**Kick-off: self-propelled orchard platform that steers itself along the row**

Large fruit growers want a work platform for picking, pruning and thinning that keeps itself in the middle of the alley while the crew works. They run their machines for many seasons and mend them in their own workshops, so worn parts must come out with ordinary tools and be of kinds that a farm dealer or steel stockist holds. We plan 150 a year.

- **Crew:** 800 kg of people, fruit and tools on the deck.
- **Bins:** 1,200 × 1,000 mm, 400 kg full. One is picked up behind, from the ground to the lowered deck's height. A front lift takes another 400 kg on the grower's own tines or tools. Front loads must be easy to lash.
- **Trees:** 3.8 m high. The floor must rise to at least 2.0 m, and come down to 1.25 m or lower.
- **Alleys:** row centres are 4 m apart. In travel the machine may be 1.8 m wide with its wheels straight, and 2.7 m high for sheds and nets. At work the floor must open to at least 2.0 m wide. It should turn from one alley into the next without shunting.
- **Ground:** wet grass and ruts, side slopes to 5° with the floor kept level, climbs to 7° fully laden.
- **Speed:** 0.05 m/s while picking, 5 km/h between blocks.
- **Mass:** below 2.3 t empty, for the growers' trailers.
- **Supply:** 12 V, as on their tractors.
- **Safety:** EN 280 is the yardstick for guards, overload, tilt and emergency lowering.

We have a machining shop, press brakes, welding, lasers, saws and a paint line. Our regular suppliers cover castings, forgings, mouldings, printed parts, hydraulics and electronics.

# The design

**What the alley and the slope ask for**

I begin with the worst climb. I budget 2,000 kg for the machine; with 800 kg on deck and 400 kg at each end it weighs 3,600 kg, or 35.3 kN. At 7° that needs 4.3 kN, plus about 2.1 kN of rolling resistance on wet grass: 6.4 kN. A 400 cc wheel motor gives 700 N m on a tyre of 395 mm radius. Two driven wheels give 3.5 kN and stall; four give 4 × 700 / 0.395 = 7.1 kN. So all four wheels drive.

Turning decides the steering. With a 1,870 mm wheelbase and locks of 34.1° inside and 23.9° outside, front steering alone needs a circle about 7 m across at the machine's centre line. Steering both axles halves that to about 3.5 m, which fits rows 4 m apart.

A fixed deck can't be both 1.8 m and 2.0 m wide, so the main deck carries two side decks that slide out 570 mm each. Closed, the deck is 1,298 mm wide. Open, there are 2,326 mm between the skirts.

**Raising the floor without moving it off the wheels**

Swinging parallel arms would be the simplest lift. But arms of 2,300 mm, going from 2.8° to 34.3°, would carry the crew 0.4 m along the machine. A single scissor, pinned in front and rolling at the rear, lifts straight up from 1,105 to about 2,290 mm.

Two 63 mm cylinders push on the inner arms. The deck, the control column and half the arms add about 690 kg to the crew, so the lift needs 14.6 kN × 2.30 m = 33.6 kN m, wherever people stand. At 100 bar the cylinders give 62.3 kN on a 0.634 m lever, or 39.5 kN m. The worst place is the bottom, at about 85 bar. The valve section is limited to 100 bar, and pressure sensors stop the lift at 110 % load.

With the crew at the rear, each inner arm bends by (9.7 kN × 1.30 m + 9.8 kN × 0.15 m) / 2 = 7.0 kN m beside its cylinder tube. A 101.6 × 50.8 × 7.94 tube in S355 has about 46 cm³ of section modulus, which gives 152 MPa. With the crew in front, each outer arm bends by up to 8 kN × 1.15 m = 9.2 kN m at its middle hole, where 43 cm³ remain: 214 MPa. Both sums take the load as midway across the deck. Everyone on one open side deck adds 6.8 kN m across outer arms 551 mm apart. If half of it reaches them, the near one sees (8 + 6.2) kN × 1.15 m / 43 cm³ = 380 MPa, beyond yield; if all of it does, (8 + 12.3) kN × 1.15 m / 43 cm³ = 543 MPa. The outer arms' rear rollers are pulled upwards, so they run in channels, not on open rails.

The side decks hang on two channels each, running on track rollers 410 mm apart. All 800 kg on one open side deck puts 7.85 × 778 / 410 / 2 = 7.4 kN on each outer roller. A knee on the roller's bulkhead takes this into the deck beam. The two side deck valves are limited to 30 bar, and a pressure-sensitive edge stops each deck's way in.

**Axles that steer, drive and level**

The wheel motor sits on the steering axis, so no kingpin can pass through. I use two flanged 30 mm stubs per knuckle, one above the motor and one below. The motor's ports lie in a swivel on the same axis, so steering bends no drive hose.

The chassis hangs on one 35 mm pin per axle. Two opposed 50/30 cylinders on each axle hold it level: (31.4 + 20.1) kN × 0.258 m = 13.3 kN m. The full crew on one open side deck asks for 7.85 kN × 0.87 m = 6.8 kN m. The rear pair floats only while the deck is down and both sides are home, so that all wheels stay on the ground in travel. Otherwise both axles lock.

One 40/25 cylinder steers each axle. Its lever shrinks to 94 mm at one lock, where it pulls with 12.25 kN × 0.094 m = 1.15 kN m. A laden axle standing on hard ground may need twice that, so for now the machine has to steer while it rolls. To turn its wheels at a standstill, each axle would need a 63/35 cylinder, 34.5 kN × 0.094 m = 3.2 kN m, and a linkage to match. Do your growers need that?

A 16 kW diesel turns a variable piston pump for travel and a gear pump for the cylinders. At 3,200 rpm, 21 cc gives 67 l/min, so four motors turn at 42 rpm: 1.7 m/s before leakage.

**A bin at each end**

Both lifts use parallel arms, which keep the load upright. The rear pair is 800 mm long, and its diagonal 63/35 cylinder is weakest at the bottom: 34.5 kN × 0.123 m / 0.655 m = 6.5 kN, against about 5 kN for the bin and frame. The tines' top travels from about 36 to 1,140 mm. In front, 600 mm arms carry a mast on which a carriage climbs another 280 mm. Their cylinder, too, is weakest at the bottom: 34.5 kN × 0.097 m / 0.417 m = 8.0 kN, which leaves 4.1 kN beyond the 400 kg for mast, carriage and tines. Hooks below and lugs on the top bar hold lashings.

**Making and mending it**

At 150 a year I want little tooling. Frames are mostly sawn tube and laser-cut plate in S355, sheet is S235, and the weldments are MAG welded and painted. The kingpins' seats are bored after welding. Pins are turned from 42CrMo4, hardened and ground, and the main pivots have standard composite bushes that a workshop can press out. Only the camera housing is printed, in ASA.

Motors, cylinders, engine, pumps, valves, wheels, tines and most controls are bought. A camera in front and a ring motor under the steering wheel follow the row.

Hoses and harnesses run up the middle of the scissor, with free loops at the lower and centre pivots, then under the deck to the column. The two pump hoses have a 16 mm bore: 67 l/min flows at 5.6 m/s.

Assembly goes upwards: chassis, engine and tanks, lift arms, axles, scissor, deck with its sides, mast and fork, column, wheels. For service, a handle on the ground panel raises a strut under the scissor, and a second handle there lowers the deck without power.

**Check against the brief**

- Width in travel: met, 1,626 mm over straight tyres. Height: met, about 2.46 m at the steering wheel's knob.
- Floor height: met, 1,105 to about 2,290 mm. Open floor: met, 2,326 mm, with a 44 mm step down to each side deck.
- 800 kg on deck: met by the lift, at 85 of 100 bar; missed by the scissor's arms, which must keep their size, as nothing deeper fits between chassis and deck, but be of steel with a yield of at least 690 MPa, and then be load tested with everyone on one open side deck. Stronger steel doesn't make welds last longer, so those at the arms' bosses must also be worked out for fatigue over many seasons. Bin lifts: met in cylinder force, and the rear tines reach 970 mm under a bin 1,000 mm deep and rise 35 mm above the lowered floor; frames to be load tested. Lashing in front: met, with four hooks and three lugs. The grower's own front tines aren't included.
- Side slope: met, 5.7° at the front axle and 6° at the rear. Climb: to be tested; the motors give 7.1 kN against 6.4, but that rests on an estimated rolling resistance, and grip is open too.
- 5 km/h: met, about 1.65 m/s. Creep at 0.05 m/s: to be tested, since the motors then turn at only 1.2 rpm and may run unevenly.
- Turning into the next alley: met in geometry, to be tested on grass.
- Mass: 2,000 kg by budget, to be weighed. 12 V supply: met.
- Workshop repair: met for bushes, circlips and track rollers, which are standard parts; missed for the hardened pins, the scissor's rollers, the wheel motors and the cylinders with sensors, which must be ordered. Would it do for your growers if dealers stocked these as our spares?
- EN 280 guards: missed. The side rails stand about 0.96 m above the main floor, not 1.1 m; the toe boards rise only 44 mm above the side floors; and neither the front nor the rear of the main deck has a middle rail or a toe board. Longer posts, deeper boards and these missing rails are needed before sale.
- EN 280 overload, tilt and lowering: the sensors, relay and valves are there; the control software is to be tested. The scissor has no guard round it, so a descent halts for three seconds 300 mm above the bottom, with the horn.

Other weak spots: the top step leaves 367 mm to climb to the deck, so the upper two steps must be raised, on longer stringers, until every rise above the first is (1,105 − 306) / 3 = 266 mm. An end bar extension, fully drawn, takes 500 N at its tip with 214 MPa in the bar, but a man's whole weight there comes close to yield. The end bars must be quenched and tempered tube of the same size, with a yield of at least 600 MPa. And keeping to the middle of the alley is to be tested: camera, computer and motor are there, but their software isn't shown. Someone must also hold the pedal or enabling button all the while, and can't work freely. Can your growers spare that person?

The model that follows doesn't show these changes yet. The stronger scissor arms, the guards, the end bars and the steps each hold up its release, and so do your answers about spares, steering at a standstill and the held pedal.

design.py (build123d, millimetres) builds the pieces and their assembly, and ends with product, the parts list, where each made piece names the folder of its shop programs. Its other words: bodies: what moves as one, the first standing still; joins: how the copies of a body hold; joints: a tree, each at 0 in the pose drawn; stops: copies that meet at the end of a range; loops: pins that close a linkage; couples: gears, screws, belts and cables; rolls: how it runs on the floor; cables: drawn only; order: each copy with the way it comes from, and how far; show: about six seconds of the product at work; along: threaded on before the wire is fixed; prop: only held or worked on; carries: the load of its use; yearly: how many are made in a year; spec: the ratings, loads, sizes and flows of such a product; drives: what moves each axis; tools: tool points with their payload. Part 1 of 7:

FILE: design.py
"""Self-propelled orchard platform with a row guidance camera. The front is toward -y; y = 0 is the deck's front edge."""

import math
from collections import namedtuple

from build123d import *
from build123d.topology import SkipClean


SIDES = (-1, 1)
X, Y, Z = Vector(1, 0, 0), Vector(0, 1, 0), Vector(0, 0, 1)
UP, DOWN = (Align.CENTER, Align.CENTER, Align.MIN), (Align.CENTER, Align.CENTER, Align.MAX)

# ---------------------------------------------------------------- stock and fits
T2, T3, T5, T6, T8, T10, T13, T16, T19 = 1.9, 3.04, 4.76, 6.35, 7.94, 9.53, 12.7, 15.88, 19.05  # gauge sheet and inch plate
BEND_RADIUS = {T2: 2.5, T3: 4, T5: 6, T6: 10, T10: 16}
TUBE_CORNER = 1.5  # outer corner radius of rectangular tube, in walls
CHANNEL = (73.025, 34.925, 9.525)
PIPE_21, PIPE_27, PIPE_33, PIPE_48 = (21.3, 3.2), (26.9, 2), (33.7, 2.6), (48.3, 3.6)  # EN 10255
LEAD_IN, SEAT_LEAD = 1, 0.3
PIN_PLAY, HOLE_PLAY, SIDE_PLAY, END_PLAY = 0.05, 0.25, 0.5, 0.3
PIN_COLLAR, PIN_HEAD, PIN_TIP, PIN_RELIEF, RELIEF_DEPTH = 8, 6, 6, 1, 0.6
CIRCLIP = {20: (19, 1.3, 1.2, 2.6), 25: (23.9, 1.3, 1.2, 3), 30: (28.6, 1.6, 1.5, 3.5), 35: (33, 1.6, 1.5, 3.9)}  # DIN 471: groove, slot, ring, width
HEXAGON = {6: (10, 4, 5.2, 7), 8: (13, 5.3, 6.8, 9.2), 10: (16, 6.4, 8.4, 11.4), 12: (18, 7.5, 10.8, 14.4), 16: (24, 10, 14.8, 19.6), 20: (30, 12.5, 18, 24)}  # flats, head, nut, nut over all
PITCH = {4: 0.7, 6: 1, 8: 1.25, 10: 1.5, 12: 1.75, 16: 2, 20: 2.5}
CLEAR = {3: 3.4, 6: 6.6, 8: 9, 10: 11, 12: 13.5, 16: 17.5}
HARNESS, LEAD, THIN_LEAD, GROMMET_WALLS, GROMMET_LIP, SEALING_WASHER = 10, 6, 4, 4, 1.2, (11, 6.2, 1)
PANEL_THREAD, PANEL_HOLE, PANEL_UNIT_DEPTH = 22, 22.3, 38  # IEC 60947-5-1 control units
BOSS_D, BOSS_HOLE, BOSS_L = 49.8, 50, 60
LONG_BOSS_L = 2 * BOSS_L + SIDE_PLAY
BUSH_20, BUSH_30, BUSH_32, BUSH_35 = (20, 23, 15), (30, 34, 15), (31.75, 35.72, 44.45), (35, 39, 30)  # ISO 3547: shaft, seat, length

# ---------------------------------------------------------------- wheels and axles
DECK_L, DECK_Z, DECK_TOP_Z = 2850, 1105, 2290
MID = DECK_L / 2
WHEELBASE, TRACK = 1870, 1240
AXLE_Y = (MID - WHEELBASE / 2, MID + WHEELBASE / 2)
WHEEL_Z = 395
CARCASS = [(190.5, 165), (208, 165), (285, 206, 80), (346, 166, 30), (374, 60, 300)]  # radius, half width
TYRE_CROWN = [(300, 193), (345, 191), (367, 172), (386, 115), (WHEEL_Z, 45)]
TYRE_LUG, TYRE_LUGS = [(-88, -14), (-98, 8), (-18, 112), (28, 200), (62, 200), (8, 98)], 20  # round the tyre, across it
TYRE_CLOCK = 12
RIM_LINE, RIM_T = [(208, 165), (190.5, 165), (190.5, 125), (168, 95)], 4.5  # 13 x 15 in
DISC_X, DISC_T, HUB_PILOT, STUD_CIRCLE, STUD_D, STUDS, STUD_L = 30, 8, 94, 140, 14, 5, 28
KINGPIN_X, KINGPIN_D, KNUCKLE_GAP, KNUCKLE_REACH = 450, 30, 80, 80
KNUCKLE_PLATE, EAR_ROOT, EAR_R = (200, 224, 24), 55, 38
THRUST_WASHER, KINGPIN_SHIM = (54, 32, 1.5), (42, 30.2, 1)  # each shim pack is chosen at assembly, 0 to 2, for 0.2 of end play
KINGPIN_FLANGE, KINGPIN_CIRCLE, KINGPIN_SCREWS = (62, 8), 46, 3
STEER_ARM, STEER_EYE_R, TIE_ROD_W = (-80, 170), 24, 40  # from the kingpin: midway between Ackermann's for one steered axle and for two
STEER_CRANK, STEER_THROAT = [(38, 120, 30), (-10, 160, 20), (-14, 194, 10)], (-38, 136, 20)  # the arm passes inside the rim and round the axle's end plate
STEER_CHEEK, STEER_WEB, STEER_FORK_TURN, TIE_WASHER = (48, 112), (27, 105), -31, (37, 21, 3)  # the fork over the cylinder's eye
STEER_BASE, STEER_LUG = (-56, 100), (22, 112)  # the cylinder's anchor; its lugs' nose radius and foot
STEER_OUTER, STEER_INNER = 23.9, 34.1
MOTOR_BODY, MOTOR_FLANGE, MOTOR_NOSE, MOTOR_BOLTS = (132, 120), (186, 16), (120, 66), 148
HUB_FLANGE, HUB_SHAFT = (170, 16), 50
SWIVEL, SWIVEL_SPAN, SWIVEL_STEM = (56, 40), (4, 58), (30, 36, 4)  # width, reach of its port face; over the wheel's axis; stem, collar and its height
SWIVEL_SCREW, SWIVEL_STAY_W = (-28, 19), 22  # from the kingpins' axis, over the wheel's axis
SWIVEL_ROOM = SWIVEL[0] / 2 + 2
AXLE_TUBE, AXLE_HALF, AXLE_Z = (101.6, 101.6, 6.35), 330, 345
AXLE_END, AXLE_HOSE_WAY, AXLE_EAR_ROOT = (130, 266, 10), (0, 40, 52), 63
AXLE_GUSSET = (50, 34, 120, 39)  # foot, head, height, y
ROLL_Z, ROLL_RANGE, SWING_RANGE, SADDLE = 500, 5.7, 6, (130, 45, 33)  # saddle: half foot, nose radius, y
LEVEL_X, LEVEL_Y, LEVEL_TOP_Z, LEVEL_SHELF = 258, -100, 640, (88.9, 25.4, -140, 30)  # shelf: the flat bar's width and thickness, its ends in y
LEVEL_LUG, SMALL_LUG, LIFT_LUG, PIVOT_LUG = (54, 42), (44, 44), (62, 48), (60, 58)  # width, height
BEAM_BOTTOM, BEAM_TOP = AXLE_Z - AXLE_TUBE[1] / 2, AXLE_Z + AXLE_TUBE[1] / 2
MOTOR_X = KINGPIN_X + KNUCKLE_REACH + T16
HUB_FACE = TRACK / 2 + DISC_X - MOTOR_X
AXLE_EAR_Z = KNUCKLE_GAP + T19 + THRUST_WASHER[2] + KINGPIN_SHIM[2] + 0.1

# ---------------------------------------------------------------- chassis
FRAME_X, FRAME_TOP, FRAME_BELLY, FRAME_ARCH = 210, 751, 250, 421
FRAME_IN = FRAME_X - T8
FRAME_SIDE = [(-70, FRAME_TOP, 20), (-70, 672, 20), (300, 490, 60), (340, FRAME_ARCH, 20), (700, FRAME_ARCH, 30), (820, FRAME_BELLY, 30), (2110, FRAME_BELLY, 20),
              (2160, FRAME_ARCH, 20), (2520, FRAME_ARCH, 60), (2860, 490, 30), (2860, FRAME_TOP, 20)]
FRAME_WINDOWS = [(585, 465, 675, 590), (740, 520, 980, 660), (1060, 560, 1400, 670), (1150, 365, 1400, 475), (1600, 330, 1880, 470), (1500, 560, 1960, 670), (2150, 465, 2265, 665)]  # hoses and cooling air
RAIL_TUBE, RAIL_Y, CROSS_TUBE = (76.2, 50.8, 4), (400, 2780), (76.2, 76.2, 6.35)
SIDE_RAIL = (63.5, RAIL_TUBE[1], 4.76)  # narrow enough for a tyre at full lock on a fully swung axle
PIVOT_PLATE, PIVOT_PLATE_WAY = [(60, 445, 30), (FRAME_IN, 480), (FRAME_IN, 690)], (120, 600, 80)
TRACK_Y, OUTRIGGER_Y = (2315, 2800), (AXLE_Y[1], 2765)
BEARER_W, BEARER_Z, ENGINE_FEET_X, ENGINE_FEET_Y, RADIATOR_Y = 80, 258, 160, (1540, 1920), 2055
MOUNT, CRANK_Z, FLYWHEEL_Y, ENGINE_FOOT_T = (50, 30), 430, 1440, 10
SAE_B = (101.6, 146, 14)  # pilot, bolt spacing, flange
RADIATOR = (380, 70, 450)
TRAY_Z, TRAY_L, TRAY_W, TRAY_LIP = 540, 840, 450, 70
TANK_W, TANK_H, TANK_FOOT, TANK_X, TANK_INSET, TANK_FLOOR = 280, 225, 40, 475, 8, 12
OIL_TANK_L, FUEL_TANK_L, FUEL_TANK_Y, FILLER_D, TANK_NECK, TANK_NECK_Y, TANK_BOLT_IN = 700, 300, 255, 60, (76, 16), 200, 50
TANK_PORT, TANK_OUTLET, FUEL_BORE = (40, 46), (25, 22), 5  # hole, height; bore, length
BATTERY, BATTERY_AT, BATTERY_LEDGE = (278, 175, 190), (474, -5), (10, 12.7)  # EN 50342 L3
BATTERY_CLAMP, BATTERY_POLES = (48, 80, 20), 220
VALVES, VALVES_AT, VALVE_BOLTS, VALVE_PITCH = (330, 130, 110), (455, -215), (290, 90), 36
VALVE_ROWS, VALVE_PORT_H, VALVE_FEEDS = (-5, -40), 12, (100, 30)  # working ports on top; pressure and return through the tray
FUSES, FUSES_AT, STOP_BOX, STOP_AT, UNIT_BOLTS = (130, 60, 70), (380, -365), (72, 72, 62), (610, -362), 44
SILENCER, SILENCER_AT, SILENCER_DROP, SILENCER_BOLTS = (110, 360, 36, 35), (500, -265), 127, 200  # drum and pipe stubs
TILT_SENSOR, TILT_AT = (60, 40, 22), (980, 690)
MANIFOLD, MANIFOLD_Y, MANIFOLD_BOLTS, MANIFOLD_COIL = (160, 100, 130), 1070, 120, (58, 24, 36, 55)  # coil: x, y, diameter, height
OIL_OUTLET_Y, STANDPIPE, OUTLET_WAY = (-215, -75), 35, 64  # gear pump's and charge pump's, in the tank's floor
CASE_DRAIN, RETURN_BORE = (-70, 110), 16  # the pump case's own port, in the floor behind the baffle
BAFFLE_Y, BAFFLE_CLIP, BAFFLE_WINDOW = 20, 20, (60, 50, 120, 160)
SIGHT_GLASS, SIGHT_GLASS_AT, TANK_PLUG, TANK_PLUG_AT = (80, 16), (-20, 170), (10, 17, 8), (230, 55)  # bezel diameter and height; plug's hole, flats and height
GROUND_PANEL, GROUND_X, GROUND_Z = (-410, 437, 195, TRAY_Z - T3), FRAME_X + TRAY_W, 485  # under the tray's outer edge, clear of deck and scissor
GROUND_KEYPAD_Y, GROUND_CONTROLS = -270, {"Ground selector": -105, "Lowering handle": -45, "Strut handle body": 15, "Key switch": 100, "Reset button": 162}
KEYPAD, KEYPAD_BOLTS, KEYS, KEY, CABLE_SLEEVE = (250, 56, 20), 200, (24, 10), (18, 2), (10, 10)  # keys: pitch, pairs; sleeve: hole, length
PULL_KNOB, PULL_ROD, PULL_COLLAR, PULL_BEZEL = (40, 16), 8, (13, 4), (29, 12)
STEP_TUBE, STEP_L, STEP_Z, STEP_RISE, STEP_TURN, STEP_END = (25.4, 44.45, 3), 178, 306, 216, 14, (34, 82, 12)
STRINGER_TUBE, STRINGER_AT, STRINGER_Z = (44.45, 44.45, 3), (364, -42), (252, 760)
STEP_BEARER_Y, TRAY_RIB, EARTH_AT = (-66, 335), (45, 120, 25), (640, -122)  # rib: along the tray, depth at root and tip

# ---------------------------------------------------------------- scissor
ARM_TUBE, ARM_L, ARM_END, ARM_MITRE = (50.8, 101.6, 7.94), 2300, 50, 30
SCISSOR_Y, LOWER_Z, UPPER_Z, INNER_X = 450, FRAME_TOP + PIVOT_LUG[1], 923, 215
OUTER_X = INNER_X + BOSS_L + SIDE_PLAY
ARM_ANGLE = math.degrees(math.asin((UPPER_Z - LOWER_Z) / ARM_L))
ARM_TOP_ANGLE = math.degrees(math.asin((UPPER_Z - LOWER_Z + DECK_TOP_Z - DECK_Z) / ARM_L))
LIFT_RANGE = round(ARM_TOP_ANGLE - ARM_ANGLE, 1)
TIE_TUBE, INNER_TIES, OUTER_TIES = (50.8, 50.8, 3), (200, 2100), (110, ARM_L - 110)
OUTER_TIE = (*TIE_TUBE[:2], 6.35)  # bears the maintenance strut, with the deck powered down onto it
LIFT_X, LIFT_BASE, LIFT_ALONG = 135, (960, 400), 1000
LOOP_ROD, LOOP_BEND, HOSE_LOOP = (6.35, 0), 10, [(-90, 0), (-90, 24), (90, 24), (90, 0)]  # over a cross member
HOSE_BRIDGE, HOSE_BRIDGE_ALONG = (40, 2 * OUTER_X + 16), 900
ROLLER_D, ROLLER_W = 53.2, 30
ROLLER_X = OUTER_X + BOSS_L / 2 + SIDE_PLAY
TRACK_X = ROLLER_X + ROLLER_W + PIN_HEAD + SIDE_PLAY + CHANNEL[2]
WIDE_HEAD, PIN_WASHER, CENTRE_BUSH = (48, PIN_HEAD), (52, 35, 6), (35, 39, 50)  # head and DIN 1440 washer cover a boss's whole face
PIN_FLAG, FLAG_BOLTS, FLAG_PEG = (54, 60, 18), (19, 16), (15.875, 16)  # width, reach, nose radius; spacing, depth of thread; diameter, length

# ---------------------------------------------------------------- decks
DECK_BEAM, DECK_BEARER, DECK_EDGE = (50.8, 101.6, 3), (101.6, 50.8, 4.76), (50.8, 38.1, 2.5)
DECK_UNDER, EDGE_X, SEAM_Y = UPPER_Z + PIVOT_LUG[1], 502, 620
TREAD_BAR, TREAD_PITCH, TREAD_MARGIN, TREAD_GAP = (28, 4, 1.5), 80, 40, 3  # bars embossed wider apart than rolled ones
SLIDE_Y = (300, DECK_L - 300)
BULKHEAD_Y = [SEAM_Y + k * (DECK_L - 2 * SEAM_Y) / 4 for k in range(5)]
BULKHEAD_HALF, BULKHEAD_NECK, BULKHEAD_SLOT, BULKHEAD_RAMP = 550, 40, (1053, 1067), (36, 12)
SLIDE_Z, SLIDE_ROLLERS, SLIDE_GAP, SLIDE_TAIL, WING_TRAVEL = 1021, (90, 500), 12, 520, 570
STUD_ROLLER, ROLLER_COLLAR, ROLLER_THREAD = (52, 24, 20, 40.4), (37, 0.8), 21  # NUKR 52: diameter, width, stud, its length
ROLLER_SHIM, ROLLER_SPACER_L, ROLLER_NUT = (37, 21, 3), 9, (30, 14, 20)  # the shim sets the side play between the channels' root radii; DIN 985: flats, hexagon, over all
FASCIA_TAB, GUSSET, GUSSET_X, GUSSET_Z = (345, 415), (45, 100), (68, 143), 990
WING_BEAM, WING_BEAM_X, WING_L, WING_FLOOR_Z, WING_FLOOR = (76.2, CHANNEL[0], 3), 570, 2480, SLIDE_Z + CHANNEL[0] / 2, (2, 600)
WING_RIB, WING_RIB_Y, WING_NOTCH = (25.4, 50.8, 2), (200, 605, 885), (42, 14)
SAFETY_EDGE, SAFETY_EDGE_SCREWS, SAFETY_EDGE_RAIL, EDGE_SCREW = (37, 35, 2806), (8, 390), 3, (4, 4.5, 11)  # stand-off, height, length; count, pitch; thread, hole, counterbore
EDGE_FLOAT = 3  # each way along the rail's slots
EDGE_LEAD_Y = 36  # its lead passes through the edge tube
CORNER_FLOOR, CORNER_RIB_Y, CLAMP_MARGIN = (588, 165), 1350, 5  # its bars lie off centre, clear of the punch press's clamps
CORNER_RIB_END, RIB_WAY = 30, (515, THIN_LEAD + GROMMET_WALLS)  # a coiled lead lies in each front rib
END_ARM_IN, SKIRT_IN, SKIRT_Z = 556, 593, 900
SKIRT_OUT = WING_BEAM_X + WING_BEAM[0] + T3
END_ARM, CORNER_TOP_Z, END_ARM_OUT = (44.45, 50.8, 4), 1101, 28
UPPER_BAR, LOWER_BAR = ((25.4, 25.4, 2), 250, 1084), ((25.4, 38.1, 2), 235, 1035)  # section, length, height
SOCKET_AT, SOCKET_Z = 590, (977, 1094)
HOOP_X, HOOP_Y, HOOP_Z, HOOP_STUB = 535, 2930, (985, 2068), (76.2, 31.75, 3)
DECK_END_TUBE = (44.45, 44.45, 4)  # behind the column's and the hoop's stubs
CASE, CASE_AT, CASE_RIB, CASE_LATCH = (335, 250, 170), (-360, 2700), 5, 22
REAR_STOP_AT = (430, 1045)

# ---------------------------------------------------------------- guardrails
POST_X, RAIL_PIVOT_Z, RAIL_LEAN, RAIL_TILT = END_ARM_IN + END_ARM[0] / 2, 1293, 10, 12
STUB_POST, STUB_TOP, POST_SLEEVE, SLEEVE_Z = (34.925, 34.925, 6.35), 1250, (41.275, 41.275, 3), (1176, 1258)
POST_SOCKET, POST_SOCKET_SPAN, POST_START = (41.275, 41.275, 3), (-22, 195), 40
RAIL_PIPE, RAIL_H, MID_RAIL_H, RAIL_BEND = (PIPE_33[0], 5), 768, 383, 70
RAIL_SHIM = (30, 13, 5)  # at each end's pivot and clamp: packs of 0 to 10, chosen at assembly, take up the lengths of the two weldments
QUADRANT_Y = MID + POST_SLEEVE[1] / 2
POST_Y = QUADRANT_Y - RAIL_SHIM[2] - END_PLAY - POST_SOCKET[0] / 2
RAIL_HALF = POST_Y + (POST_SOCKET[0] - PIPE_33[0]) / 2 - POST_SOCKET[2]  # each leg has room in its socket, and is welded against the outer wall
COPE_D, COPE_BACK, RAIL_PIVOT_HOLE, END_BAR_HOLE = 33.734, 8, (0, 16), (0, 14.5)  # tube ends are coped with a 1-21/64 in drill
BAR_SLEEVE, BAR_REST_L, CENTRE_SLEEVE, PLUG = (14.287, 2), 46, (15.875, 1.8), (12, 3, 0.4)  # plug: depth, head, squeeze
CENTRE_POST_HOLES, MIDDLE_RAIL_COPES = [(RAIL_H, COPE_D)], [(0, COPE_D), (RAIL_HALF, COPE_D)]
QUADRANT = [(22, -95), (22, 190), (-4, 206, 5), (-14, 188), (-60, 184, 4), (-63, 168, 3), (-78, 166, 6), (-76, 124, 10), (-26, 98, 10), (-22, -95)]
QUADRANT_DRILLS = (12.3, 10.3)  # for the pivot bolt and the clamp bolt
CLAMP_R, CLAMP_ANGLE, CLAMP_WASHER = 165, 16, (30, 10.5, 2.5)  # the clamp bolt, inboard of the pivot
SECTOR = [(0, 108), (0, 186), (-50, 178, 15), (-76, 146, 15), (-50, 112, 15)]
LOW_RAIL_Z, LOW_RAIL_X, LOW_RAIL_END, LOW_RAIL_BEND = 1322, 645, 470, 45
POST_EYE, POST_EYE_SPAN, POST_EYE_HOLE = 34.925, (-24, 30), 16
CENTRE_CHEEK_X, CENTRE_CHEEK_KNEE, CENTRE_CHEEK_TOP, CENTRE_GAP = 563, 1145, 1338, POST_EYE + 2 * RAIL_SHIM[2]  # the eye floats on its sleeve
HEEL_STOP, HEEL_TOE = (30, -110), (24, 14)  # the centre post's stop bolt, from its pivot; the heel's width there and its half height
LATCH_PLATE, LATCH_WINDOW, LATCH_H = (-30, 60, 92), (34, 48), 655
HINGE_PLATE, HINGE_SPAN, HINGE_AT, HINGE_PIN_HOLE = (150, 35, 70), (672, 785), (-79, 760), (-72, 715, 8)
END_BAR, END_BAR_SPAN, END_BAR_DROOP, END_BAR_RANGE = (33.7, 4.5), (-35, 658), {-1: 5.5, 1: 1}, 90
END_BAR_OFFSET = 25  # beside its post, so that the left and right bars pass each other at any width
EXTENSION, EXTENSION_SPAN, EXTENSION_TRAVEL = 20.638, (10, 670), 535  # hexagon bar, across flats; a pair just overlaps at full width
THUMB_SCREW, THUMB_SCREW_Z = (6, 10, 20, 8), 562  # thread, its length, head diameter and height
STOP_PIN = (4, 16, 1.6)  # ISO 2338: diameter, length, height over the flat
STOP_PIN_Z = THUMB_SCREW_Z - EXTENSION_TRAVEL - (THUMB_SCREW[0] + STOP_PIN[0]) / 2
PLUNGER_THREAD, PLUNGER_PIN, PLUNGER_HOLE, PLUNGER_Z = (10, 1, 5), 5, 5.5, 604  # diameter, pitch, length
PLUNGER_BODY, PLUNGER_KNOB = (14, 12), (21, 14)  # flats and height; diameter and height

# ---------------------------------------------------------------- bin lifts
LINK_Z, LINK_SPACING, SHAFT_D, LINK_W, LINK_HUB = 540, 170, 31.75, 60, 37
FRONT_LINK_Y, FRONT_LINK_L, FRONT_LINK_ANGLE, FRONT_LINK_RANGE, LINK_KNEE = 365, 600, -13, (-46, 37.5), (460, -55)
REAR_LINK_Y, REAR_LINK_L, REAR_LINK_ANGLE, REAR_LINK_RANGE = 2810, 800, 15, (-35, 53.7)
LINK_X, LINK_TIE, SHAFT_LUG_R = FRAME_IN - SIDE_PLAY - BOSS_L / 2, 66, 31
SHAFT_END, SHAFT_FLAT, KEEPER, KEEPER_BOLTS = 11, 11, (26, 60), 40  # the flat's distance from the axis
SHAFT_TO_TUBE = SCISSOR_Y - FRONT_LINK_Y
REAR_TUBE_Y, RAIL_Z = REAR_LINK_Y - SHAFT_TO_TUBE, FRAME_TOP - RAIL_TUBE[1] / 2
MAST_FRONT, MAST_X, MAST_Z = -385, 390, (420, 993)
MAST_TUBE, TOP_BAR, TOP_BAR_X, BOTTOM_BAR = (41.275, 76.2, 3), (76.2, 76.2, 4.76), (-510, 595), (76.2, 44.45, 4.76)
MAST_Y, MAST_BACK = MAST_FRONT + MAST_TUBE[1] / 2, MAST_FRONT + MAST_TUBE[1]
MAST_TUBE_X = MAST_X - MAST_TUBE[0] / 2
EAR_X, EAR_PIN_Z, EAR_TOP, EAR_BOLT_L, EAR_SLEEVE = 94, 1177, 1205, 240, (33.7, 6.35)
HOOK, HOOK_X = [(0, 416), (-38, 416, 10), (-52, 392, 10), (-104, 384, 14), (-108, 338, 4), (-88, 338, 4), (-80, 358, 8), (-30, 364, 10), (0, 380)], (205, 308)
TIE_BAR, TIE_BAR_Z, MAST_PAD = (38.1, 44.45, 3), 948, (25.4, 31.75, 44)
CRUSH_SLEEVE, CRUSH_HOLE = (21.3, 3.6), 21.5
CARRIAGE_HALF, CARRIAGE_FRONT, CARRIAGE_BACK, CARRIAGE_BAR_H, CARRIAGE_Z = 440, MAST_Y - SMALL_LUG[1] - T19, -298, 97, (480, 663)
CRANK_X, STRAP_X, CARRIAGE_RANGE = (330, 250), 270, (-50, 230)
CARRIAGE_GAP = 6
CARRIAGE_X = MAST_X + CHANNEL[1] + CARRIAGE_GAP
GUARD = (96, 97, 76)
WORK_LAMP, WORK_LAMP_Y, WORK_LAMP_BOLTS, WORK_LENS = (84, 60, 16), 28, 36, (22, 30)  # before the guard's middle; lens diameter and spacing
LYNCH_PIN, LYNCH_RING, LYNCH_AT = (8, 42), (38, 3), (465, -378, 590)  # for the tines, on its cord
TOP_LUG, TOP_LUG_X = (40, 16), (-328, 328, 496)
HITCH, HITCH_Z, HITCH_POST_X, HITCH_EYE = [(100, CARRIAGE_BACK), (104, -428, 18), (60, -432, 6), (60, -502, 14)], (606, 690), 78, (-468, 26)
HITCH_WINDOW, HITCH_CHEEK = (-52, -380, 40, -314), (48, -492, -440)
HITCH_POST, HITCH_PIN = (26.9, 4.5), (17, 110)
LEVER_X, LEVER_TURN = 215, 25
LEVER_ROD, LEVER_LINE, LEVER_BEND = (12.7, 0), [(0, 0), (0, 62), (66, 76)], 22
CHAIN_X, CHAIN_Z, CHAIN_LINK, CHAIN_TURNS = (-346, 192), 1062, (4, 32, 8), (-70, -58, -33, 0, 33, 58, 70)  # DIN 763: wire, pitch, inner width
REAR_CHEEK, REAR_POST, REAR_POST_SPAN, REAR_POST_Y, REAR_TUBE_H = (-40, -45, 100, 215), (63.5, 63.5, 4), (-60, 490), 70, 383
FORK_BAR, FORK_BAR_H, TINE_X, TINE, TINE_HEEL = (760, 70), (10, 230), 325, (80, 30, 1000, 350), -75

# ---------------------------------------------------------------- maintenance strut
STRUT_PIVOT = (0, REAR_TUBE_Y - RAIL_TUBE[0] / 2 - SMALL_LUG[1], RAIL_Z)
STRUT_L, STRUT_W, STRUT_HOOK, STRUT_RANGE, STRUT_HEEL_RISE = 350, 56, (24, 14), 24, 18  # hook: reach, depth
STRUT_HORN, STRUT_HORN_EYE, STRUT_CABLE_WAY = 70, (16, 8), 13  # the cable's arm; its nose radius and hole
STRUT_PULL = round(2 * STRUT_HORN * math.sin(math.radians(STRUT_RANGE / 2)))

# ---------------------------------------------------------------- camera
CAMERA, CAMERA_Z, CAMERA_WALL, CAMERA_EDGE = (90, 118, 68), 1070, 3, 6
LENS_AT, LENS_HOOD, LENS_D, LENS_GLASS = (-11, 22), (54, 14), 46, 30
LAMP_Z, LAMP, LAMP_TURN, LAMP_BAND, LAMP_RIB = -28, (30, 26), 28, 38, 5
CAMERA_SCREWS, CAMERA_STUB, CAMERA_STAND, CAMERA_FOOT, CAMERA_BOLTS = (72, 100), (38.1, 31.75, 2), 28, (160, 44), 134
BRIDGE_WAY = (-62, 1012, 16)  # for the camera lead
CAMERA_LEAD, CAMERA_ROOM, CAMERA_FOOT_Z, LENS_L, LAMP_DEPTH, TAPPING_PILOT = (-14, -44, 10), 36, 1056, 38, 10, 2.3

# ---------------------------------------------------------------- column; outlines are (y, z)
COLUMN_OUT, COLUMN_IN, HOOD_IN, CONSOLE_IN = -715, -640, -425, -440
COLUMN_FRONT = [(-225, 955), (-502, 1389), (-535, 1910), (-738, 2143)]
COLUMN_REAR = [(-70, 955), (-74, 1338), (-291, 1440), (-196, 1697), (-180, 2050), (-366, 2122)]
HOOD = [(-640, 2146), (-768, 2146), (-830, 2316), (-792, 2372), (-742, 2404)]
WHEEL_TILT, CONSOLE_CREST, CONSOLE_TOP_L = 28, (-492, 2268), 136
CONSOLE_NOSE, CONSOLE_FLOOR = (-612, 2205), [(-370, 2122), (-490, 2040), (-634, 2040)]
PANEL_NOTCH, PANEL_FOOT_Z, PANEL_SEAM_Z, PANEL_GAP = (-334, 1960), 1090, 1425, 1
LAMP_BRACKET, LAMP_BRACKET_X, LAMP_HOLES = (8, 48, 24), (-672, -628), [(1, 24, -703, 5), (1, 64, -692, 5)]
PANEL_TABS = {"front": [(1, 40), (1, 450), (2, 25), (2, 250)], "rear": [(0, 270), (2, 140), (3, 210)], "console": [(2, 38), (2, 105)], "floor": [(0, 70), (1, 115)]}  # leg, along it
PANEL_TAB = (24, 16)
CONSOLE_WAYS = [(1, 75, -677, 58), (0, 87, -602, 30), (0, 60, -680, 30)]
GRILLE_AT, GRILLE, KEY_AT, LEVER_AT = (-362, 1846), (32, 12, 6, 28), (-448, 1775), (-402, 2160)  # grille: ring radius, slot width, count, degrees of each
COLUMN_ARM, COLUMN_ARM_AT, COLUMN_ARM_END, COLUMN_STUB, COLUMN_STUB_AT = (63.5, 76.2, 6.35), (-78, 1000), -340, (DECK_BEAM[0], 44.45, 4.76), (-TRACK_X - DECK_BEAM[0] / 2, 991)  # it passes behind the raised mast
COLUMN_FLANGE, COLUMN_BOLTS = (-195, 955, -41, 1085), [(-140, 982), (-170, 1062), (-98, 1062)]
TERMINAL, TERMINAL_BOLTS = [(-762, 2149.04), (-821, 2312, 6), (-625, 2346, 12), (-620, 2198, 10), (-645, 2149.04)], [(-770, 2280), (-670, 2290)]
TERMINAL_POCKETS, TERMINAL_SEAM, BOX_GLANDS, BOX_GLAND_Z = [(-752, 2272), (-730, 2200)], (-660, 2250), (-70, -50, -10, 70), 62
BOX, BOX_AT, BOX_WALL, BOX_LID, BOX_BOLTS, BOX_SCREWS = (202, 120, 104), (-527, -700), 3, 4, 176, (186, 104)
BOX_HATCH, HATCH_SCREWS = (160, 56), (BOX_SCREWS[0], 68)
BOARD, BOARD_SCREWS, BOARD_STAND = (150, 92, 1.6), [(x, y) for x in (-70, 0, 70) for y in (-41, 41)], 10
TERMINAL_ROW, TERMINAL_H = 39, 14  # keyed sockets along the board's long edges
BOARD_TERMINALS = {**{name: (x, -TERMINAL_ROW) for name, x in {"forward": -58, "reverse": -44, "float": -30, "brake": -16, "safety relay": 12, "12 V in": 30, "horn": 52}.items()},
                   **{name: (x, TERMINAL_ROW) for name, x in {"terminal": -40, "CAN": -14, "speed pickup": 30, "travel control": 58}.items()}}
STEERING_UNIT, STEERING_MOTOR, STEERING_BOLTS, STEERING_SHAFT, WHEEL_SQUARE, MOTOR_LEAD_X = (84, 125), (112, 52), 58, 20, 13, 49
STEERING_WHEEL, WHEEL_HUB = (175, 14, 45), (56, 28, 60)  # rim radius, grip radius, dish; hub diameter, length, height over the console
PEDAL_ALONG, PEDAL, PEDAL_AT = 96, (60, 135, 24), (0, 90, 50)  # tread: along the ledge, over it, angle
STOP_ALONG, KEYPAD_ALONG = 35, 180  # on the column's shoulder, behind the wheel's rim, and on its face toward the driver
ENABLE_ALONG, RESET_ALONG, PUSH_BUTTON = 100, 150, (22, 3)  # further up the shoulder
JUNCTION, JUNCTION_ALONG, SAFETY_RELAY, SAFETY_RELAY_AT = (110, 60, 44), 200, (150, 90, 44), (-438, 1610)  # inside the column

# ---------------------------------------------------------------- cylinders: 160 bar, relief at 180
Ram = namedtuple("Ram", "bore rod pin eye closed stroke port_turn fitted", defaults=[0, "holding valve"])
STEER_RAM = Ram(40, 25, 20, 25, 344, 166, fitted="double holding valve and stroke sensor")
LEVEL_RAM = Ram(50, 30, 25, 30, 276, 55, fitted="double holding valve, a pilot port that opens it, and stroke sensor")  # its pistons end the axle's swing both ways
LIFT_RAM = Ram(63, 35, 30, 40, 617, 358, fitted="holding valve, cable-pulled lowering valve and stroke sensor")  # its pistons end the deck's travel both ways
WING_RAM = Ram(40, 25, 20, 25, 760, WING_TRAVEL, fitted="holding valve and end-of-stroke sensor")
CARRIAGE_RAM = Ram(40, 25, 20, 25, 420, CARRIAGE_RANGE[1] - CARRIAGE_RANGE[0], 90)
FRONT_RAM = Ram(63, 35, SHAFT_D, 40, 514, 218, fitted="holding valve and stroke sensor")  # its piston ends the lift's travel both ways
REAR_RAM = Ram(63, 35, SHAFT_D, 40, 670, 239)  # likewise
CARRIAGE_PIN_Z = EAR_PIN_Z - CARRIAGE_RAM.closed - CARRIAGE_RANGE[1]
RAM_WALL, RAM_BASE, RAM_PISTON, RAM_PORT, PRESSURE, RELIEF = 5, 14, 28, (22, 18, 10), 16, 18  # banjo port: diameter, height, outlet; pressures in MPa
WING_PRESSURE, LIFT_PRESSURE, LOWERING_PRESSURE = 3, 10, 3  # the limits of the side decks' and the deck lift's valve sections
LOAD_SENSOR, SENSOR_THREAD, SENSOR_SEAT = (22, 10, 45), (14, 1.5, 9), 46  # flats, hexagon, length; ISO 9974 stud: diameter, pitch, length; from the barrel's axis

# ---------------------------------------------------------------- pins: diameter, grip
KINGPIN_L = AXLE_EAR_Z + T19 - KNUCKLE_GAP
STEER_FORK = STEER_RAM.eye + 2 * SIDE_PLAY
STEER_PIN = (STEER_RAM.pin, T13 + STEER_FORK + T19 + T16 + 2 * TIE_WASHER[2])
SMALL_PIN, LEVEL_PIN, LIFT_PIN = ((ram.pin, ram.eye + 2 * (SIDE_PLAY + T13)) for ram in (STEER_RAM, LEVEL_RAM, LIFT_RAM))
AXLE_PIN, PIVOT_PIN, CENTRE_PIN = (35, LONG_BOSS_L + 2 * (SIDE_PLAY + T13)), (35, BOSS_L + 2 * (SIDE_PLAY + T13)), (35, LONG_BOSS_L + END_PLAY)
LOWER_ROLLER_PIN, UPPER_ROLLER_PIN = ((35, PIN_WASHER[2] + boss + SIDE_PLAY + ROLLER_W) for boss in (BOSS_L, LONG_BOSS_L))
STRUT_PIN = (20, T19 + 2 * (SIDE_PLAY + T13))
SHAFT_L, SHAFT_SLOT = 2 * (FRAME_X + SHAFT_END), (-FRAME_X - T6 - HOLE_PLAY, -FRAME_X)


# ---------------------------------------------------------------- families of pieces
def polar(radius, angle, centre=(0, 0)):
    return (centre[0] + radius * math.cos(math.radians(angle)), centre[1] + radius * math.sin(math.radians(angle)))


def rect(x0, y0, x1, y1, radius=0):
    return [(x0, y0, radius), (x1, y0, radius), (x1, y1, radius), (x0, y1, radius)]


def both(half):
    """An outline that is symmetric about the y axis, from its corners at +x."""
    return [*half, *[(-c[0], *c[1:]) for c in reversed(half)]]


def across(half):
    """An outline that is symmetric about the x axis, from its corners at +y."""
    return [*half, *[(c[0], -c[1], *c[2:]) for c in reversed(half)]]


def grid(dx, dy, centre=(0, 0)):
    return [(centre[0] + i * dx / 2, centre[1] + k * dy / 2) for i in SIDES for k in SIDES]


def outline(corners):
    """A sketch through corners (x, y) or (x, y, radius)."""
    points, turns = [Vector(*c[:2]) for c in corners], []
    for k, corner in enumerate(corners):
        here, radius = points[k], corner[2] if len(corner) > 2 else 0
        back, on = (points[k - 1] - here).normalized(), (points[(k + 1) % len(points)] - here).normalized()
        half = math.radians(back.get_angle(on)) / 2
        reach = radius / math.tan(half)
        crest = here + (back + on).normalized() * (radius / math.sin(half) - radius) if radius else None
        turns.append((here + back * reach, crest, here + on * reach))
    with BuildSketch() as sketch:
        with BuildLine():
            for k, (start, crest, end) in enumerate(turns):
                if (start - turns[k - 1][2]).length > 1e-6:
                    Line(turns[k - 1][2], start)
                if crest is not None:
                    ThreePointArc(start, crest, end)
        make_face()
    face = sketch.face()
    return face if face.normal_at().Z > 0 else -face


def plate(corners, thickness, holes=(), windows=()):
    """A flat cut piece on z = 0, with round holes (x, y, d) and windows."""
    with BuildPart() as part:
        with BuildSketch():
            add(outline(corners))
            for x, y, d in holes:
                with Locations((x, y)):
                    Circle(d / 2, mode=Mode.SUBTRACT)
            for window in windows:
                add(outline(window), mode=Mode.SUBTRACT)
        extrude(amount=thickness)
    return part.part


def lug(width, height, hole, thickness):
    """A round-nosed lug: the hole at the origin, the foot at y = -height."""
    return plate(both([(width / 2, -height), (width / 2, width / 2, width / 2)]), thickness, [(0, 0, hole)])


def folded(line, z0, z1, thickness, holes=()):
    """A strip folded along a line of corners; the metal lies on the line's left. Holes are (leg, along it, z, d)."""
    points = [Vector(*p) for p in line]
    ways = [(b - a).normalized() for a, b in zip(points, points[1:])]
    lefts = [Vector(-w.Y, w.X) for w in ways]
    inside = BEND_RADIUS[thickness]
    near, far = [], []
    for k, point in enumerate(points):
        a, b = lefts[max(k - 1, 0)], lefts[min(k, len(lefts) - 1)]
        turn = a.cross(b).Z
        radii = (0, 0) if abs(turn) < 1e-9 else (inside + thickness, inside) if turn > 0 else (inside, inside + thickness)
        other = point + (a + b) * (thickness / (1 + a.dot(b)))
        near.append((point.X, point.Y, radii[0]))
        far.append((other.X, other.Y, radii[1]))
    with BuildPart() as part:
        with BuildSketch(Plane.XY.offset(z0)):
            add(outline(near + far[::-1]))
        extrude(amount=z1 - z0)
        for leg, along, z, d in holes:
            with Locations(Plane(points[leg] + ways[leg] * along + Vector(0, 0, z), z_dir=lefts[leg])):
                Cylinder(d / 2, thickness, align=UP, mode=Mode.SUBTRACT)
    return part.part


def tube(section, z0, z1, holes=()):
    """Rectangular tube (x, y, wall) along z; holes (z, d) go through both walls along x."""
    width, height, wall = section
    with BuildPart() as part:
        with BuildSketch(Plane.XY.offset(z0)):
            RectangleRounded(width, height, TUBE_CORNER * wall)
            RectangleRounded(width - 2 * wall, height - 2 * wall, (TUBE_CORNER - 1) * wall, mode=Mode.SUBTRACT)
        extrude(amount=z1 - z0)
        for z, d in holes:
            with Locations((0, 0, z)):
                Cylinder(d / 2, width, rotation=(0, 90, 0), mode=Mode.SUBTRACT)
    return part.part


def channel(length):
    """Roller channel along z, its back on y = 0, open toward +y."""
    width, height, wall = CHANNEL
    with BuildPart() as part:
        with BuildSketch():
            Rectangle(width, height, align=(Align.CENTER, Align.MIN))
            with Locations((0, wall)):
                Rectangle(width - 2 * wall, height, align=(Align.CENTER, Align.MIN), mode=Mode.SUBTRACT)
        extrude(amount=length)
    return part.part


def pipe(section, z0, z1, holes=()):
    """Round tube (d, wall) along z; holes (z, d) go through along x."""
    with BuildPart() as part:
        with BuildSketch(Plane.XY.offset(z0)):
            Circle(section[0] / 2)
            Circle(section[0] / 2 - section[1], mode=Mode.SUBTRACT)
        extrude(amount=z1 - z0)
        for z, d in holes:
            with Locations((0, 0, z)):
                Cylinder(d / 2, 2 * section[0], rotation=(0, 90, 0), mode=Mode.SUBTRACT)
    return part.part


def bent(section, line, radius):
    """Tube (d, wall) or rod (d, 0) bent in the xy plane along a line of corners."""
    with BuildPart() as part:
        with BuildLine() as path:
            FilletPolyline(*line, radius=radius)
        with BuildSketch(Plane(Vector(*line[0]), z_dir=Vector(*line[1]) - Vector(*line[0]))):
            Circle(section[0] / 2)
            if section[1]:
                Circle(section[0] / 2 - section[1], mode=Mode.SUBTRACT)
        sweep(path=path.wire())
    return part.part


def turned(profile):
    """A piece revolved about z from corners (r, z)."""
    with BuildPart() as part:
        with BuildSketch(Plane.XZ):
            add(outline(profile))
        revolve(axis=Axis.Z)
    return part.part


def sleeve(outside, bore, length, lead=LEAD_IN):
    """A boss, roller or bush on z = 0, with a lead-in at every edge."""
    with BuildPart() as part:
        Cylinder(outside / 2, length, align=UP)
        Cylinder(bore / 2, length, align=UP, mode=Mode.SUBTRACT)
        chamfer(part.edges().filter_by(GeomType.CIRCLE), lead)
    return part.part


def headed_shank(d, length, head):
    """A ground shank with its head (diameter, length) under z = 0."""
    with BuildPart() as part:
        Cylinder(head[0] / 2, head[1], align=DOWN)
        Cylinder((d - PIN_PLAY) / 2, length, align=UP)
        rims = part.edges().filter_by(GeomType.CIRCLE).group_by(Axis.Z)
        chamfer(rims[0] + rims[-1], LEAD_IN)
        with BuildSketch(Plane.XZ):  # a round relief, for the grinding wheel and against quench cracks
            SlotCenterPoint((d, PIN_RELIEF), (d / 2 - RELIEF_DEPTH + PIN_RELIEF, PIN_RELIEF), 2 * PIN_RELIEF)
        revolve(axis=Axis.Z, mode=Mode.SUBTRACT)
    return part.part


def pin(d, grip, head=None):
    """A headed pin with a DIN 471 groove beyond the grip."""
    groove, slot = CIRCLIP[d][:2]
    with BuildPart() as part:
        add(headed_shank(d, grip + END_PLAY + PIN_TIP, head or (d + PIN_COLLAR, PIN_HEAD)))
        with BuildSketch(Plane.XY.offset(grip + END_PLAY)):
            Circle(d)
            Circle(groove / 2, mode=Mode.SUBTRACT)
        extrude(amount=slot, mode=Mode.SUBTRACT)
    return part.part


def circlip(d):
    """DIN 471, without its plier lugs."""
    groove, _, thickness, width = CIRCLIP[d]
    with BuildPart() as part:
        with BuildSketch():
            Circle(groove / 2 + width)
            Circle(groove / 2, mode=Mode.SUBTRACT)
            Rectangle(width, d, align=(Align.CENTER, Align.MAX), mode=Mode.SUBTRACT)
        extrude(amount=thickness)
    return part.part


def bolt(d, length):
    """ISO 4017, class 8.8."""
    with BuildPart() as part:
        with BuildSketch():
            RegularPolygon(HEXAGON[d][0] / 2, 6, major_radius=False)
        extrude(amount=HEXAGON[d][1])
        Cylinder(d / 2, length, align=DOWN)
    return part.part


def nut(d, size=None):
    """A nut with a nylon insert: ISO 7040, or of the size given."""
    flats, height, overall = size or (HEXAGON[d][0], *HEXAGON[d][2:])
    with BuildPart() as part:
        with BuildSketch():
            RegularPolygon(flats / 2, 6, major_radius=False)
        extrude(amount=height)
        Cylinder(0.45 * flats, overall, align=UP)
        Cylinder(d / 2, overall, align=UP, mode=Mode.SUBTRACT)
    return part.part


def screw(d, length, head, height, key, crown):
    """A screw with a round head and a hexagon socket."""
    with BuildPart() as part:
        Cylinder(head / 2, height, align=UP)
        fillet(part.edges().group_by(Axis.Z)[-1], crown)
        Cylinder(d / 2, length, align=DOWN)
        with BuildSketch(Plane.XY.offset(height)):
            RegularPolygon(key / 2, 6, major_radius=False)
        extrude(amount=-height / 2, mode=Mode.SUBTRACT)
    return part.part


def treads(width, length):
    """The two staggered grids of raised bars on a tread plate: (angle, first place, columns, rows)."""
    columns, rows = (int((size - 2 * TREAD_MARGIN) // TREAD_PITCH) + 1 for size in (width, length))
    x, y = -(columns - 1) * TREAD_PITCH / 2, -(rows - 1) * TREAD_PITCH / 2
    return [(45, (x, y), columns, rows), (135, (x + TREAD_PITCH / 2, y + TREAD_PITCH / 2), columns - 1, rows - 1)]


def tread_plate(corners, width, length):
    """Sheet on z = 0 with a field of embossed bars about the origin."""
    bar_length, bar_width, rise = TREAD_BAR
    with BuildPart() as bar:
        with BuildSketch():
            Rectangle(bar_length + 2 * rise, bar_width + 2 * rise)
        extrude(amount=rise, taper=45)
    places = [Location((x + i * TREAD_PITCH, y + k * TREAD_PITCH, 0), (0, 0, angle))
              for angle, (x, y), columns, rows in treads(width, length) for i in range(columns) for k in range(rows)]
    with BuildPart() as part, SkipClean():
        add(plate(corners, T3))
        with Locations((0, 0, T3)), Locations(*places):
            add(bar.part, clean=False)
        with Locations(*places):
            add(bar.part, clean=False, mode=Mode.SUBTRACT)
    return part.part


# ---------------------------------------------------------------- axles
def make_axle_beam():
    return tube(AXLE_TUBE, -AXLE_HALF, AXLE_HALF)


def make_axle_end_plate():
    width, height, radius = AXLE_END
    return plate(rect(-width / 2, -height / 2, width / 2, height / 2, radius), T16, [AXLE_HOSE_WAY])


KINGPIN_HOLES = [polar(KINGPIN_CIRCLE / 2, k * 360 / KINGPIN_SCREWS - 90) for k in range(KINGPIN_SCREWS)]

def make_axle_ear():
    """The two kingpin seats of an axle end are bored H7 in line after welding."""
    root = AXLE_HALF + T16 - KINGPIN_X
    return plate(both([(AXLE_EAR_ROOT, root), (EAR_R - 4, EAR_R, EAR_R - 6)]), T19, [(0, 0, KINGPIN_D), *[(x, y, 8) for x, y in KINGPIN_HOLES]])


def make_axle_gusset():
    foot, head, height, _ = AXLE_GUSSET
    return plate([(0, 0), (0, height), (-head, height, T8), (-foot, 0)], T13)


def make_swivel_stay():
    """Holds the wheel motor's swivel in line with the axle, so that steering neither bends nor pulls a hose."""
    return lug(SWIVEL_STAY_W, KINGPIN_X + SWIVEL_SCREW[0] - AXLE_HALF - T16, CLEAR[6], T6)


def make_axle_saddle():
    foot, nose, _ = SADDLE
    return plate(both([(foot, BEAM_TOP - ROLL_Z), (foot, BEAM_TOP - ROLL_Z + T13), (0.6 * nose, nose, nose)]), T13, [(0, 0, BOSS_HOLE)])


def make_long_boss():
    return sleeve(BOSS_D, BUSH_35[1], LONG_BOSS_L)


def make_steering_lug():
    (r, foot), root = STEER_LUG, AXLE_TUBE[0] / 2 - STEER_BASE[1]
    return plate([(r, root), (r, r, r), (-r / 2, r, r), (r - foot, root + T10), (r - foot, root)], T13, [(0, 0, STEER_RAM.pin + HOLE_PLAY)])


def make_levelling_shelf():
    width, thickness, y0, y1 = LEVEL_SHELF
    return plate(rect(-width / 2, y0, width / 2, y1), thickness)


def make_levelling_foot_lug():
    return lug(*LEVEL_LUG, LEVEL_RAM.pin + HOLE_PLAY, T13)


def make_knuckle_plate():
    width, height, radius = KNUCKLE_PLATE
    return plate(rect(-width / 2, -height / 2, width / 2, height / 2, radius), T16, [(0, 0, MOTOR_BODY[0] + 2 * HOLE_PLAY), *[(x, y, 12) for x, y in grid(MOTOR_BOLTS, MOTOR_BOLTS)]])


def make_knuckle_ear():
    return plate([(KNUCKLE_REACH, -EAR_ROOT), (KNUCKLE_REACH, EAR_ROOT), (-EAR_R, EAR_R - 4, EAR_R - 6), (-EAR_R, 4 - EAR_R, EAR_R - 6)], T19, [(0, 0, BUSH_30[1])])


def make_steering_arm():
    (x, y), r = STEER_ARM, STEER_EYE_R
    corners = [(KNUCKLE_REACH, -EAR_ROOT), (KNUCKLE_REACH, EAR_ROOT), (EAR_R, EAR_ROOT, r), *STEER_CRANK, (x - r, y + r, r - 3), (x - r, y - r, r - 3), STEER_THROAT, (-EAR_R, 4 - EAR_R, EAR_R - 6)]
    return plate(corners, T19, [(0, 0, BUSH_30[1]), (x, y, STEER_PIN[0])])


def make_steering_fork_web():
    return plate(rect(STEER_WEB[0], 0, STEER_WEB[1], STEER_FORK), T19)


def make_steering_fork_cheek():
    """Carries the steering pin above the cylinder's eye. It is reamed in line with the arm after welding."""
    return lug(*STEER_CHEEK, STEER_PIN[0], T13)


def make_tie_rod():
    half, r = KINGPIN_X + STEER_ARM[0], TIE_ROD_W / 2
    return plate(rect(-half - r, -r, half + r, r, r), T16, [(s * half, 0, BUSH_20[1]) for s in SIDES])


def make_kingpin():
    """A flanged stub that is screwed to its axle ear: the wheel motor lies between the two."""
    with BuildPart() as part:
        add(headed_shank(KINGPIN_D, KINGPIN_L, KINGPIN_FLANGE))
        with Locations(*KINGPIN_HOLES):
            Hole(CLEAR[8] / 2)
    return part.part


def make_steering_pin():
    return pin(*STEER_PIN)


def make_small_cylinder_pin():
    return pin(*SMALL_PIN)


def make_levelling_pin():
    return pin(*LEVEL_PIN)


def make_lift_cylinder_pin():
    return pin(*LIFT_PIN)


def make_axle_pin():
    return pin(*AXLE_PIN)


def make_scissor_pivot_pin():
    return pin(*PIVOT_PIN)


FLAG_HOLES = [(s * FLAG_BOLTS[0] / 2, 0) for s in SIDES]


def make_scissor_centre_pin():
    with BuildPart() as part:
        add(headed_shank(*CENTRE_PIN, WIDE_HEAD))
        with Locations(*on_base(FLAG_HOLES, CENTRE_PIN[1])):
            Hole(8 / 2, FLAG_BOLTS[1])
    return part.part


def make_pin_flag():
    """Screwed to the centre pin's end, it shuts both arms in against the head, and its eye on the peg keeps the pin from turning in the inner arm."""
    width, reach, nose = PIN_FLAG
    corners = across([(-width / 2, width / 2 + 3, width / 2 - 1), (reach + nose, nose, nose - 1)])
    return plate(corners, T8, [(reach, 0, FLAG_PEG[0] + 2 * SIDE_PLAY), *[(x, y, CLEAR[8]) for x, y in FLAG_HOLES]])


def make_flag_peg():
    with BuildPart() as part:
        Cylinder(FLAG_PEG[0] / 2, FLAG_PEG[1], align=UP)
    return part.part


def make_lower_roller_pin():
    return pin(*LOWER_ROLLER_PIN, WIDE_HEAD)


def make_upper_roller_pin():
    return pin(*UPPER_ROLLER_PIN, WIDE_HEAD)


def make_strut_pin():
    return pin(*STRUT_PIN)


# ---------------------------------------------------------------- chassis
def keeper_bolts(y, z, way):
    return [(y + way * (SHAFT_FLAT + KEEPER[0] / 2), z + s * KEEPER_BOLTS / 2) for s in SIDES]


def shaft_holes(y, z, way):
    """The holes of a bin lift's lower and upper shaft, and the tapped ones of their keepers."""
    levels = (z, z + LINK_SPACING)
    return [(y, level, SHAFT_D + HOLE_PLAY) for level in levels] + [(*place, 6) for level in levels for place in keeper_bolts(y, level, way)]


def make_chassis_side():
    shafts = shaft_holes(FRONT_LINK_Y, LINK_Z, -1) + shaft_holes(REAR_LINK_Y, LINK_Z, 1)
    sensor = [(TILT_AT[0] + s * UNIT_BOLTS / 2, TILT_AT[1], CLEAR[6]) for s in SIDES]
    return plate(FRAME_SIDE, T8, shafts + sensor, [rect(*window, 40) for window in FRAME_WINDOWS])


def make_chassis_rail():
    return tube(SIDE_RAIL, *RAIL_Y)


def make_frame_cross_tube():
    return tube(RAIL_TUBE, -FRAME_IN, FRAME_IN)


def make_cylinder_bearer():
    return tube(CROSS_TUBE, -FRAME_IN, FRAME_IN)


STRUT_EYE = polar(STRUT_HORN, -90 - STRUT_RANGE / 2)


def make_axle_pivot_plate():
    x, z, d = PIVOT_PLATE_WAY
    return plate(both(PIVOT_PLATE), T13, [(0, ROLL_Z, AXLE_PIN[0] + HOLE_PLAY), (x, z, d), (-x, z, d), (0, RAIL_Z + STRUT_EYE[1], STRUT_CABLE_WAY)])


def make_engine_bearer():
    return plate(rect(-FRAME_IN, -BEARER_W / 2, FRAME_IN, BEARER_W / 2), T13, [(s * ENGINE_FEET_X, 0, 10) for s in SIDES])


def make_radiator_bearer():
    return plate(rect(-FRAME_IN, -BEARER_W / 2, FRAME_IN, BEARER_W / 2), T8, [(s * ENGINE_FEET_X, 0, CLEAR[8]) for s in SIDES])


MANIFOLD_HOLES = [(s * MANIFOLD_BOLTS / 2, 0) for s in SIDES]


def make_manifold_bearer():
    return plate(rect(-FRAME_IN, -BEARER_W / 2, FRAME_IN, BEARER_W / 2), T8, [(x, y, CLEAR[8]) for x, y in MANIFOLD_HOLES])


def make_levelling_head_lug():
    foot, r = FRAME_X - LEVEL_X, LEVEL_LUG[0] / 2
    return plate(both([(1.6 * r, foot), (r - 4, r, r - 2)]), T13, [(0, 0, LEVEL_RAM.pin + HOLE_PLAY)])


def make_lift_cylinder_lug():
    return lug(*LIFT_LUG, LIFT_RAM.pin + HOLE_PLAY, T13)


def make_scissor_pivot_lug():
    return lug(*PIVOT_LUG, PIVOT_PIN[0] + HOLE_PLAY, T13)


def make_roller_track():
    return channel(TRACK_Y[1] - TRACK_Y[0])


def make_track_outrigger():
    rail, seat, tip, back = FRAME_X + SIDE_RAIL[0], LOWER_Z - CHANNEL[0] / 2, TRACK_X - CHANNEL[1], TRACK_X + 20
    top, foot = FRAME_TOP - 6, FRAME_TOP - RAIL_TUBE[1] + 6
    return plate([(rail, foot), (tip + 15, foot, 20), (back, seat - 15, 20), (back, LOWER_Z + 25, 8), (TRACK_X, LOWER_Z + 25), (TRACK_X, seat), (tip, seat), (tip, top, 5), (rail, top)], T10)


def tank_bolts(length, y=0):
    return grid(TANK_W + TANK_FOOT + 6, length - 2 * TANK_BOLT_IN, (TANK_X, y))


def pair(spacing, centre):
    return [(centre[0] + s * spacing / 2, centre[1]) for s in SIDES]


BATTERY_BOLTS = pair(BATTERY[0] + 2 * BATTERY_CLAMP[2] - 8, BATTERY_AT)
OIL_PORTS = [*[(0, y) for y in OIL_OUTLET_Y], CASE_DRAIN]


def tray(holes):
    """Holes are (out from the machine's centre line, along the tray, d)."""
    half = TRAY_L / 2
    return folded([(half, -TRAY_LIP), (half, 0), (-half, 0), (-half, -TRAY_LIP)], FRAME_X, FRAME_X + TRAY_W, T3, [(1, half - y, x, d) for x, y, d in holes])


def make_oil_tank_tray():
    return tray([(x, y, CLEAR[8]) for x, y in tank_bolts(OIL_TANK_L) + pair(SILENCER_BOLTS, SILENCER_AT)] + [(TANK_X - x, -y, OUTLET_WAY) for x, y in OIL_PORTS])


def make_battery_tray():
    large = tank_bolts(FUEL_TANK_L, FUEL_TANK_Y) + BATTERY_BOLTS + grid(*VALVE_BOLTS, VALVES_AT) + [EARTH_AT]
    return tray([(x, y, CLEAR[8]) for x, y in large] + [(x, y, VALVE_FEEDS[1]) for x, y in pair(VALVE_FEEDS[0], VALVES_AT)] + [(x, y, CLEAR[6]) for x, y in pair(UNIT_BOLTS, FUSES_AT) + pair(UNIT_BOLTS, STOP_AT)])


def tank_shell(length, necks, wall_holes=()):
    half, foot = TANK_W / 2, TANK_W / 2 + TANK_FOOT
    line = [(-foot, 0), (T3 - half, 0), (T3 - half, TANK_H - T3), (half - T3, TANK_H - T3), (half - T3, 0), (foot, 0)]
    feet = [(0, x - TANK_X + foot, y, CLEAR[8]) if x < TANK_X else (4, x - TANK_X - half + T3, y, CLEAR[8]) for x, y in tank_bolts(length)]
    return folded(line, -length / 2, length / 2, T3, feet + [(2, half - T3, y, FILLER_D + 2) for y in necks] + [(1, z, -y, d) for y, z, d in wall_holes])


OIL_FITTINGS = [("Oil sight glass", *SIGHT_GLASS_AT, TANK_PORT[0]), *[("Oil tank plug", s * TANK_PLUG_AT[0], TANK_PLUG_AT[1], TANK_PLUG[0]) for s in SIDES]]


def make_oil_tank_shell():
    return tank_shell(OIL_TANK_L, [-TANK_NECK_Y, TANK_NECK_Y], [hole for _, *hole in OIL_FITTINGS])


def make_fuel_tank_shell():
    return tank_shell(FUEL_TANK_L, [0])


def make_tank_end():
    half = TANK_W / 2 - T3
    return plate(both([(half, TANK_FLOOR + T3), (half, TANK_H - T3, BEND_RADIUS[T3])]), T3, [(0, TANK_PORT[1], TANK_PORT[0])])


def make_oil_tank_floor():
    return plate(rect(T3 - TANK_W / 2, -OIL_TANK_L / 2, TANK_W / 2 - T3, OIL_TANK_L / 2), T3, [(x, y, TANK_PORT[0]) for x, y in OIL_PORTS])


def make_oil_tank_baffle():
    """Parts the return from the suction. The oil crosses slowly through the window at one side; the clipped corners let it drain and breathe."""
    half, low, high = TANK_W / 2 - T3, TANK_FLOOR + T3, TANK_H - T3
    return plate(both([(half - BAFFLE_CLIP, low), (half, low + BAFFLE_CLIP), (half, high - BAFFLE_CLIP), (half - BAFFLE_CLIP, high)]), T3, windows=[rect(*BAFFLE_WINDOW, 15)])


def make_fuel_tank_floor():
    return plate(rect(T3 - TANK_W / 2, -FUEL_TANK_L / 2, TANK_W / 2 - T3, FUEL_TANK_L / 2), T3)


def make_battery_seat():
    width, _, reach = BATTERY_CLAMP
    ledge, half = 4 - reach + END_PLAY, BATTERY[1] / 2 - BATTERY_LEDGE[0] + END_PLAY
    tip, back = ledge - BATTERY_LEDGE[0], ledge - BATTERY_LEDGE[0] + width
    return plate(across([(ledge, half), (tip, half), (tip, half + T16, 3), (back, half + T16, 10)]), T13, [(0, 0, CLEAR[10])])


def make_battery_clamp():
    width, length, reach = BATTERY_CLAMP
    inner = 4 - reach - BATTERY_LEDGE[0]
    return plate(rect(inner, -length / 2, inner + width, length / 2, 4), T5, [(0, 0, CLEAR[8])])


def make_tray_rib():
    _, root, tip = TRAY_RIB
    return plate([(0, 0), (0, -root), (TRAY_W - T10, -tip, 8), (TRAY_W - T10, 0)], T5)


KEYPAD_HOLES = [(-KEYPAD_BOLTS / 2, CLEAR[6]), (0, CABLE_SLEEVE[0]), (KEYPAD_BOLTS / 2, CLEAR[6])]
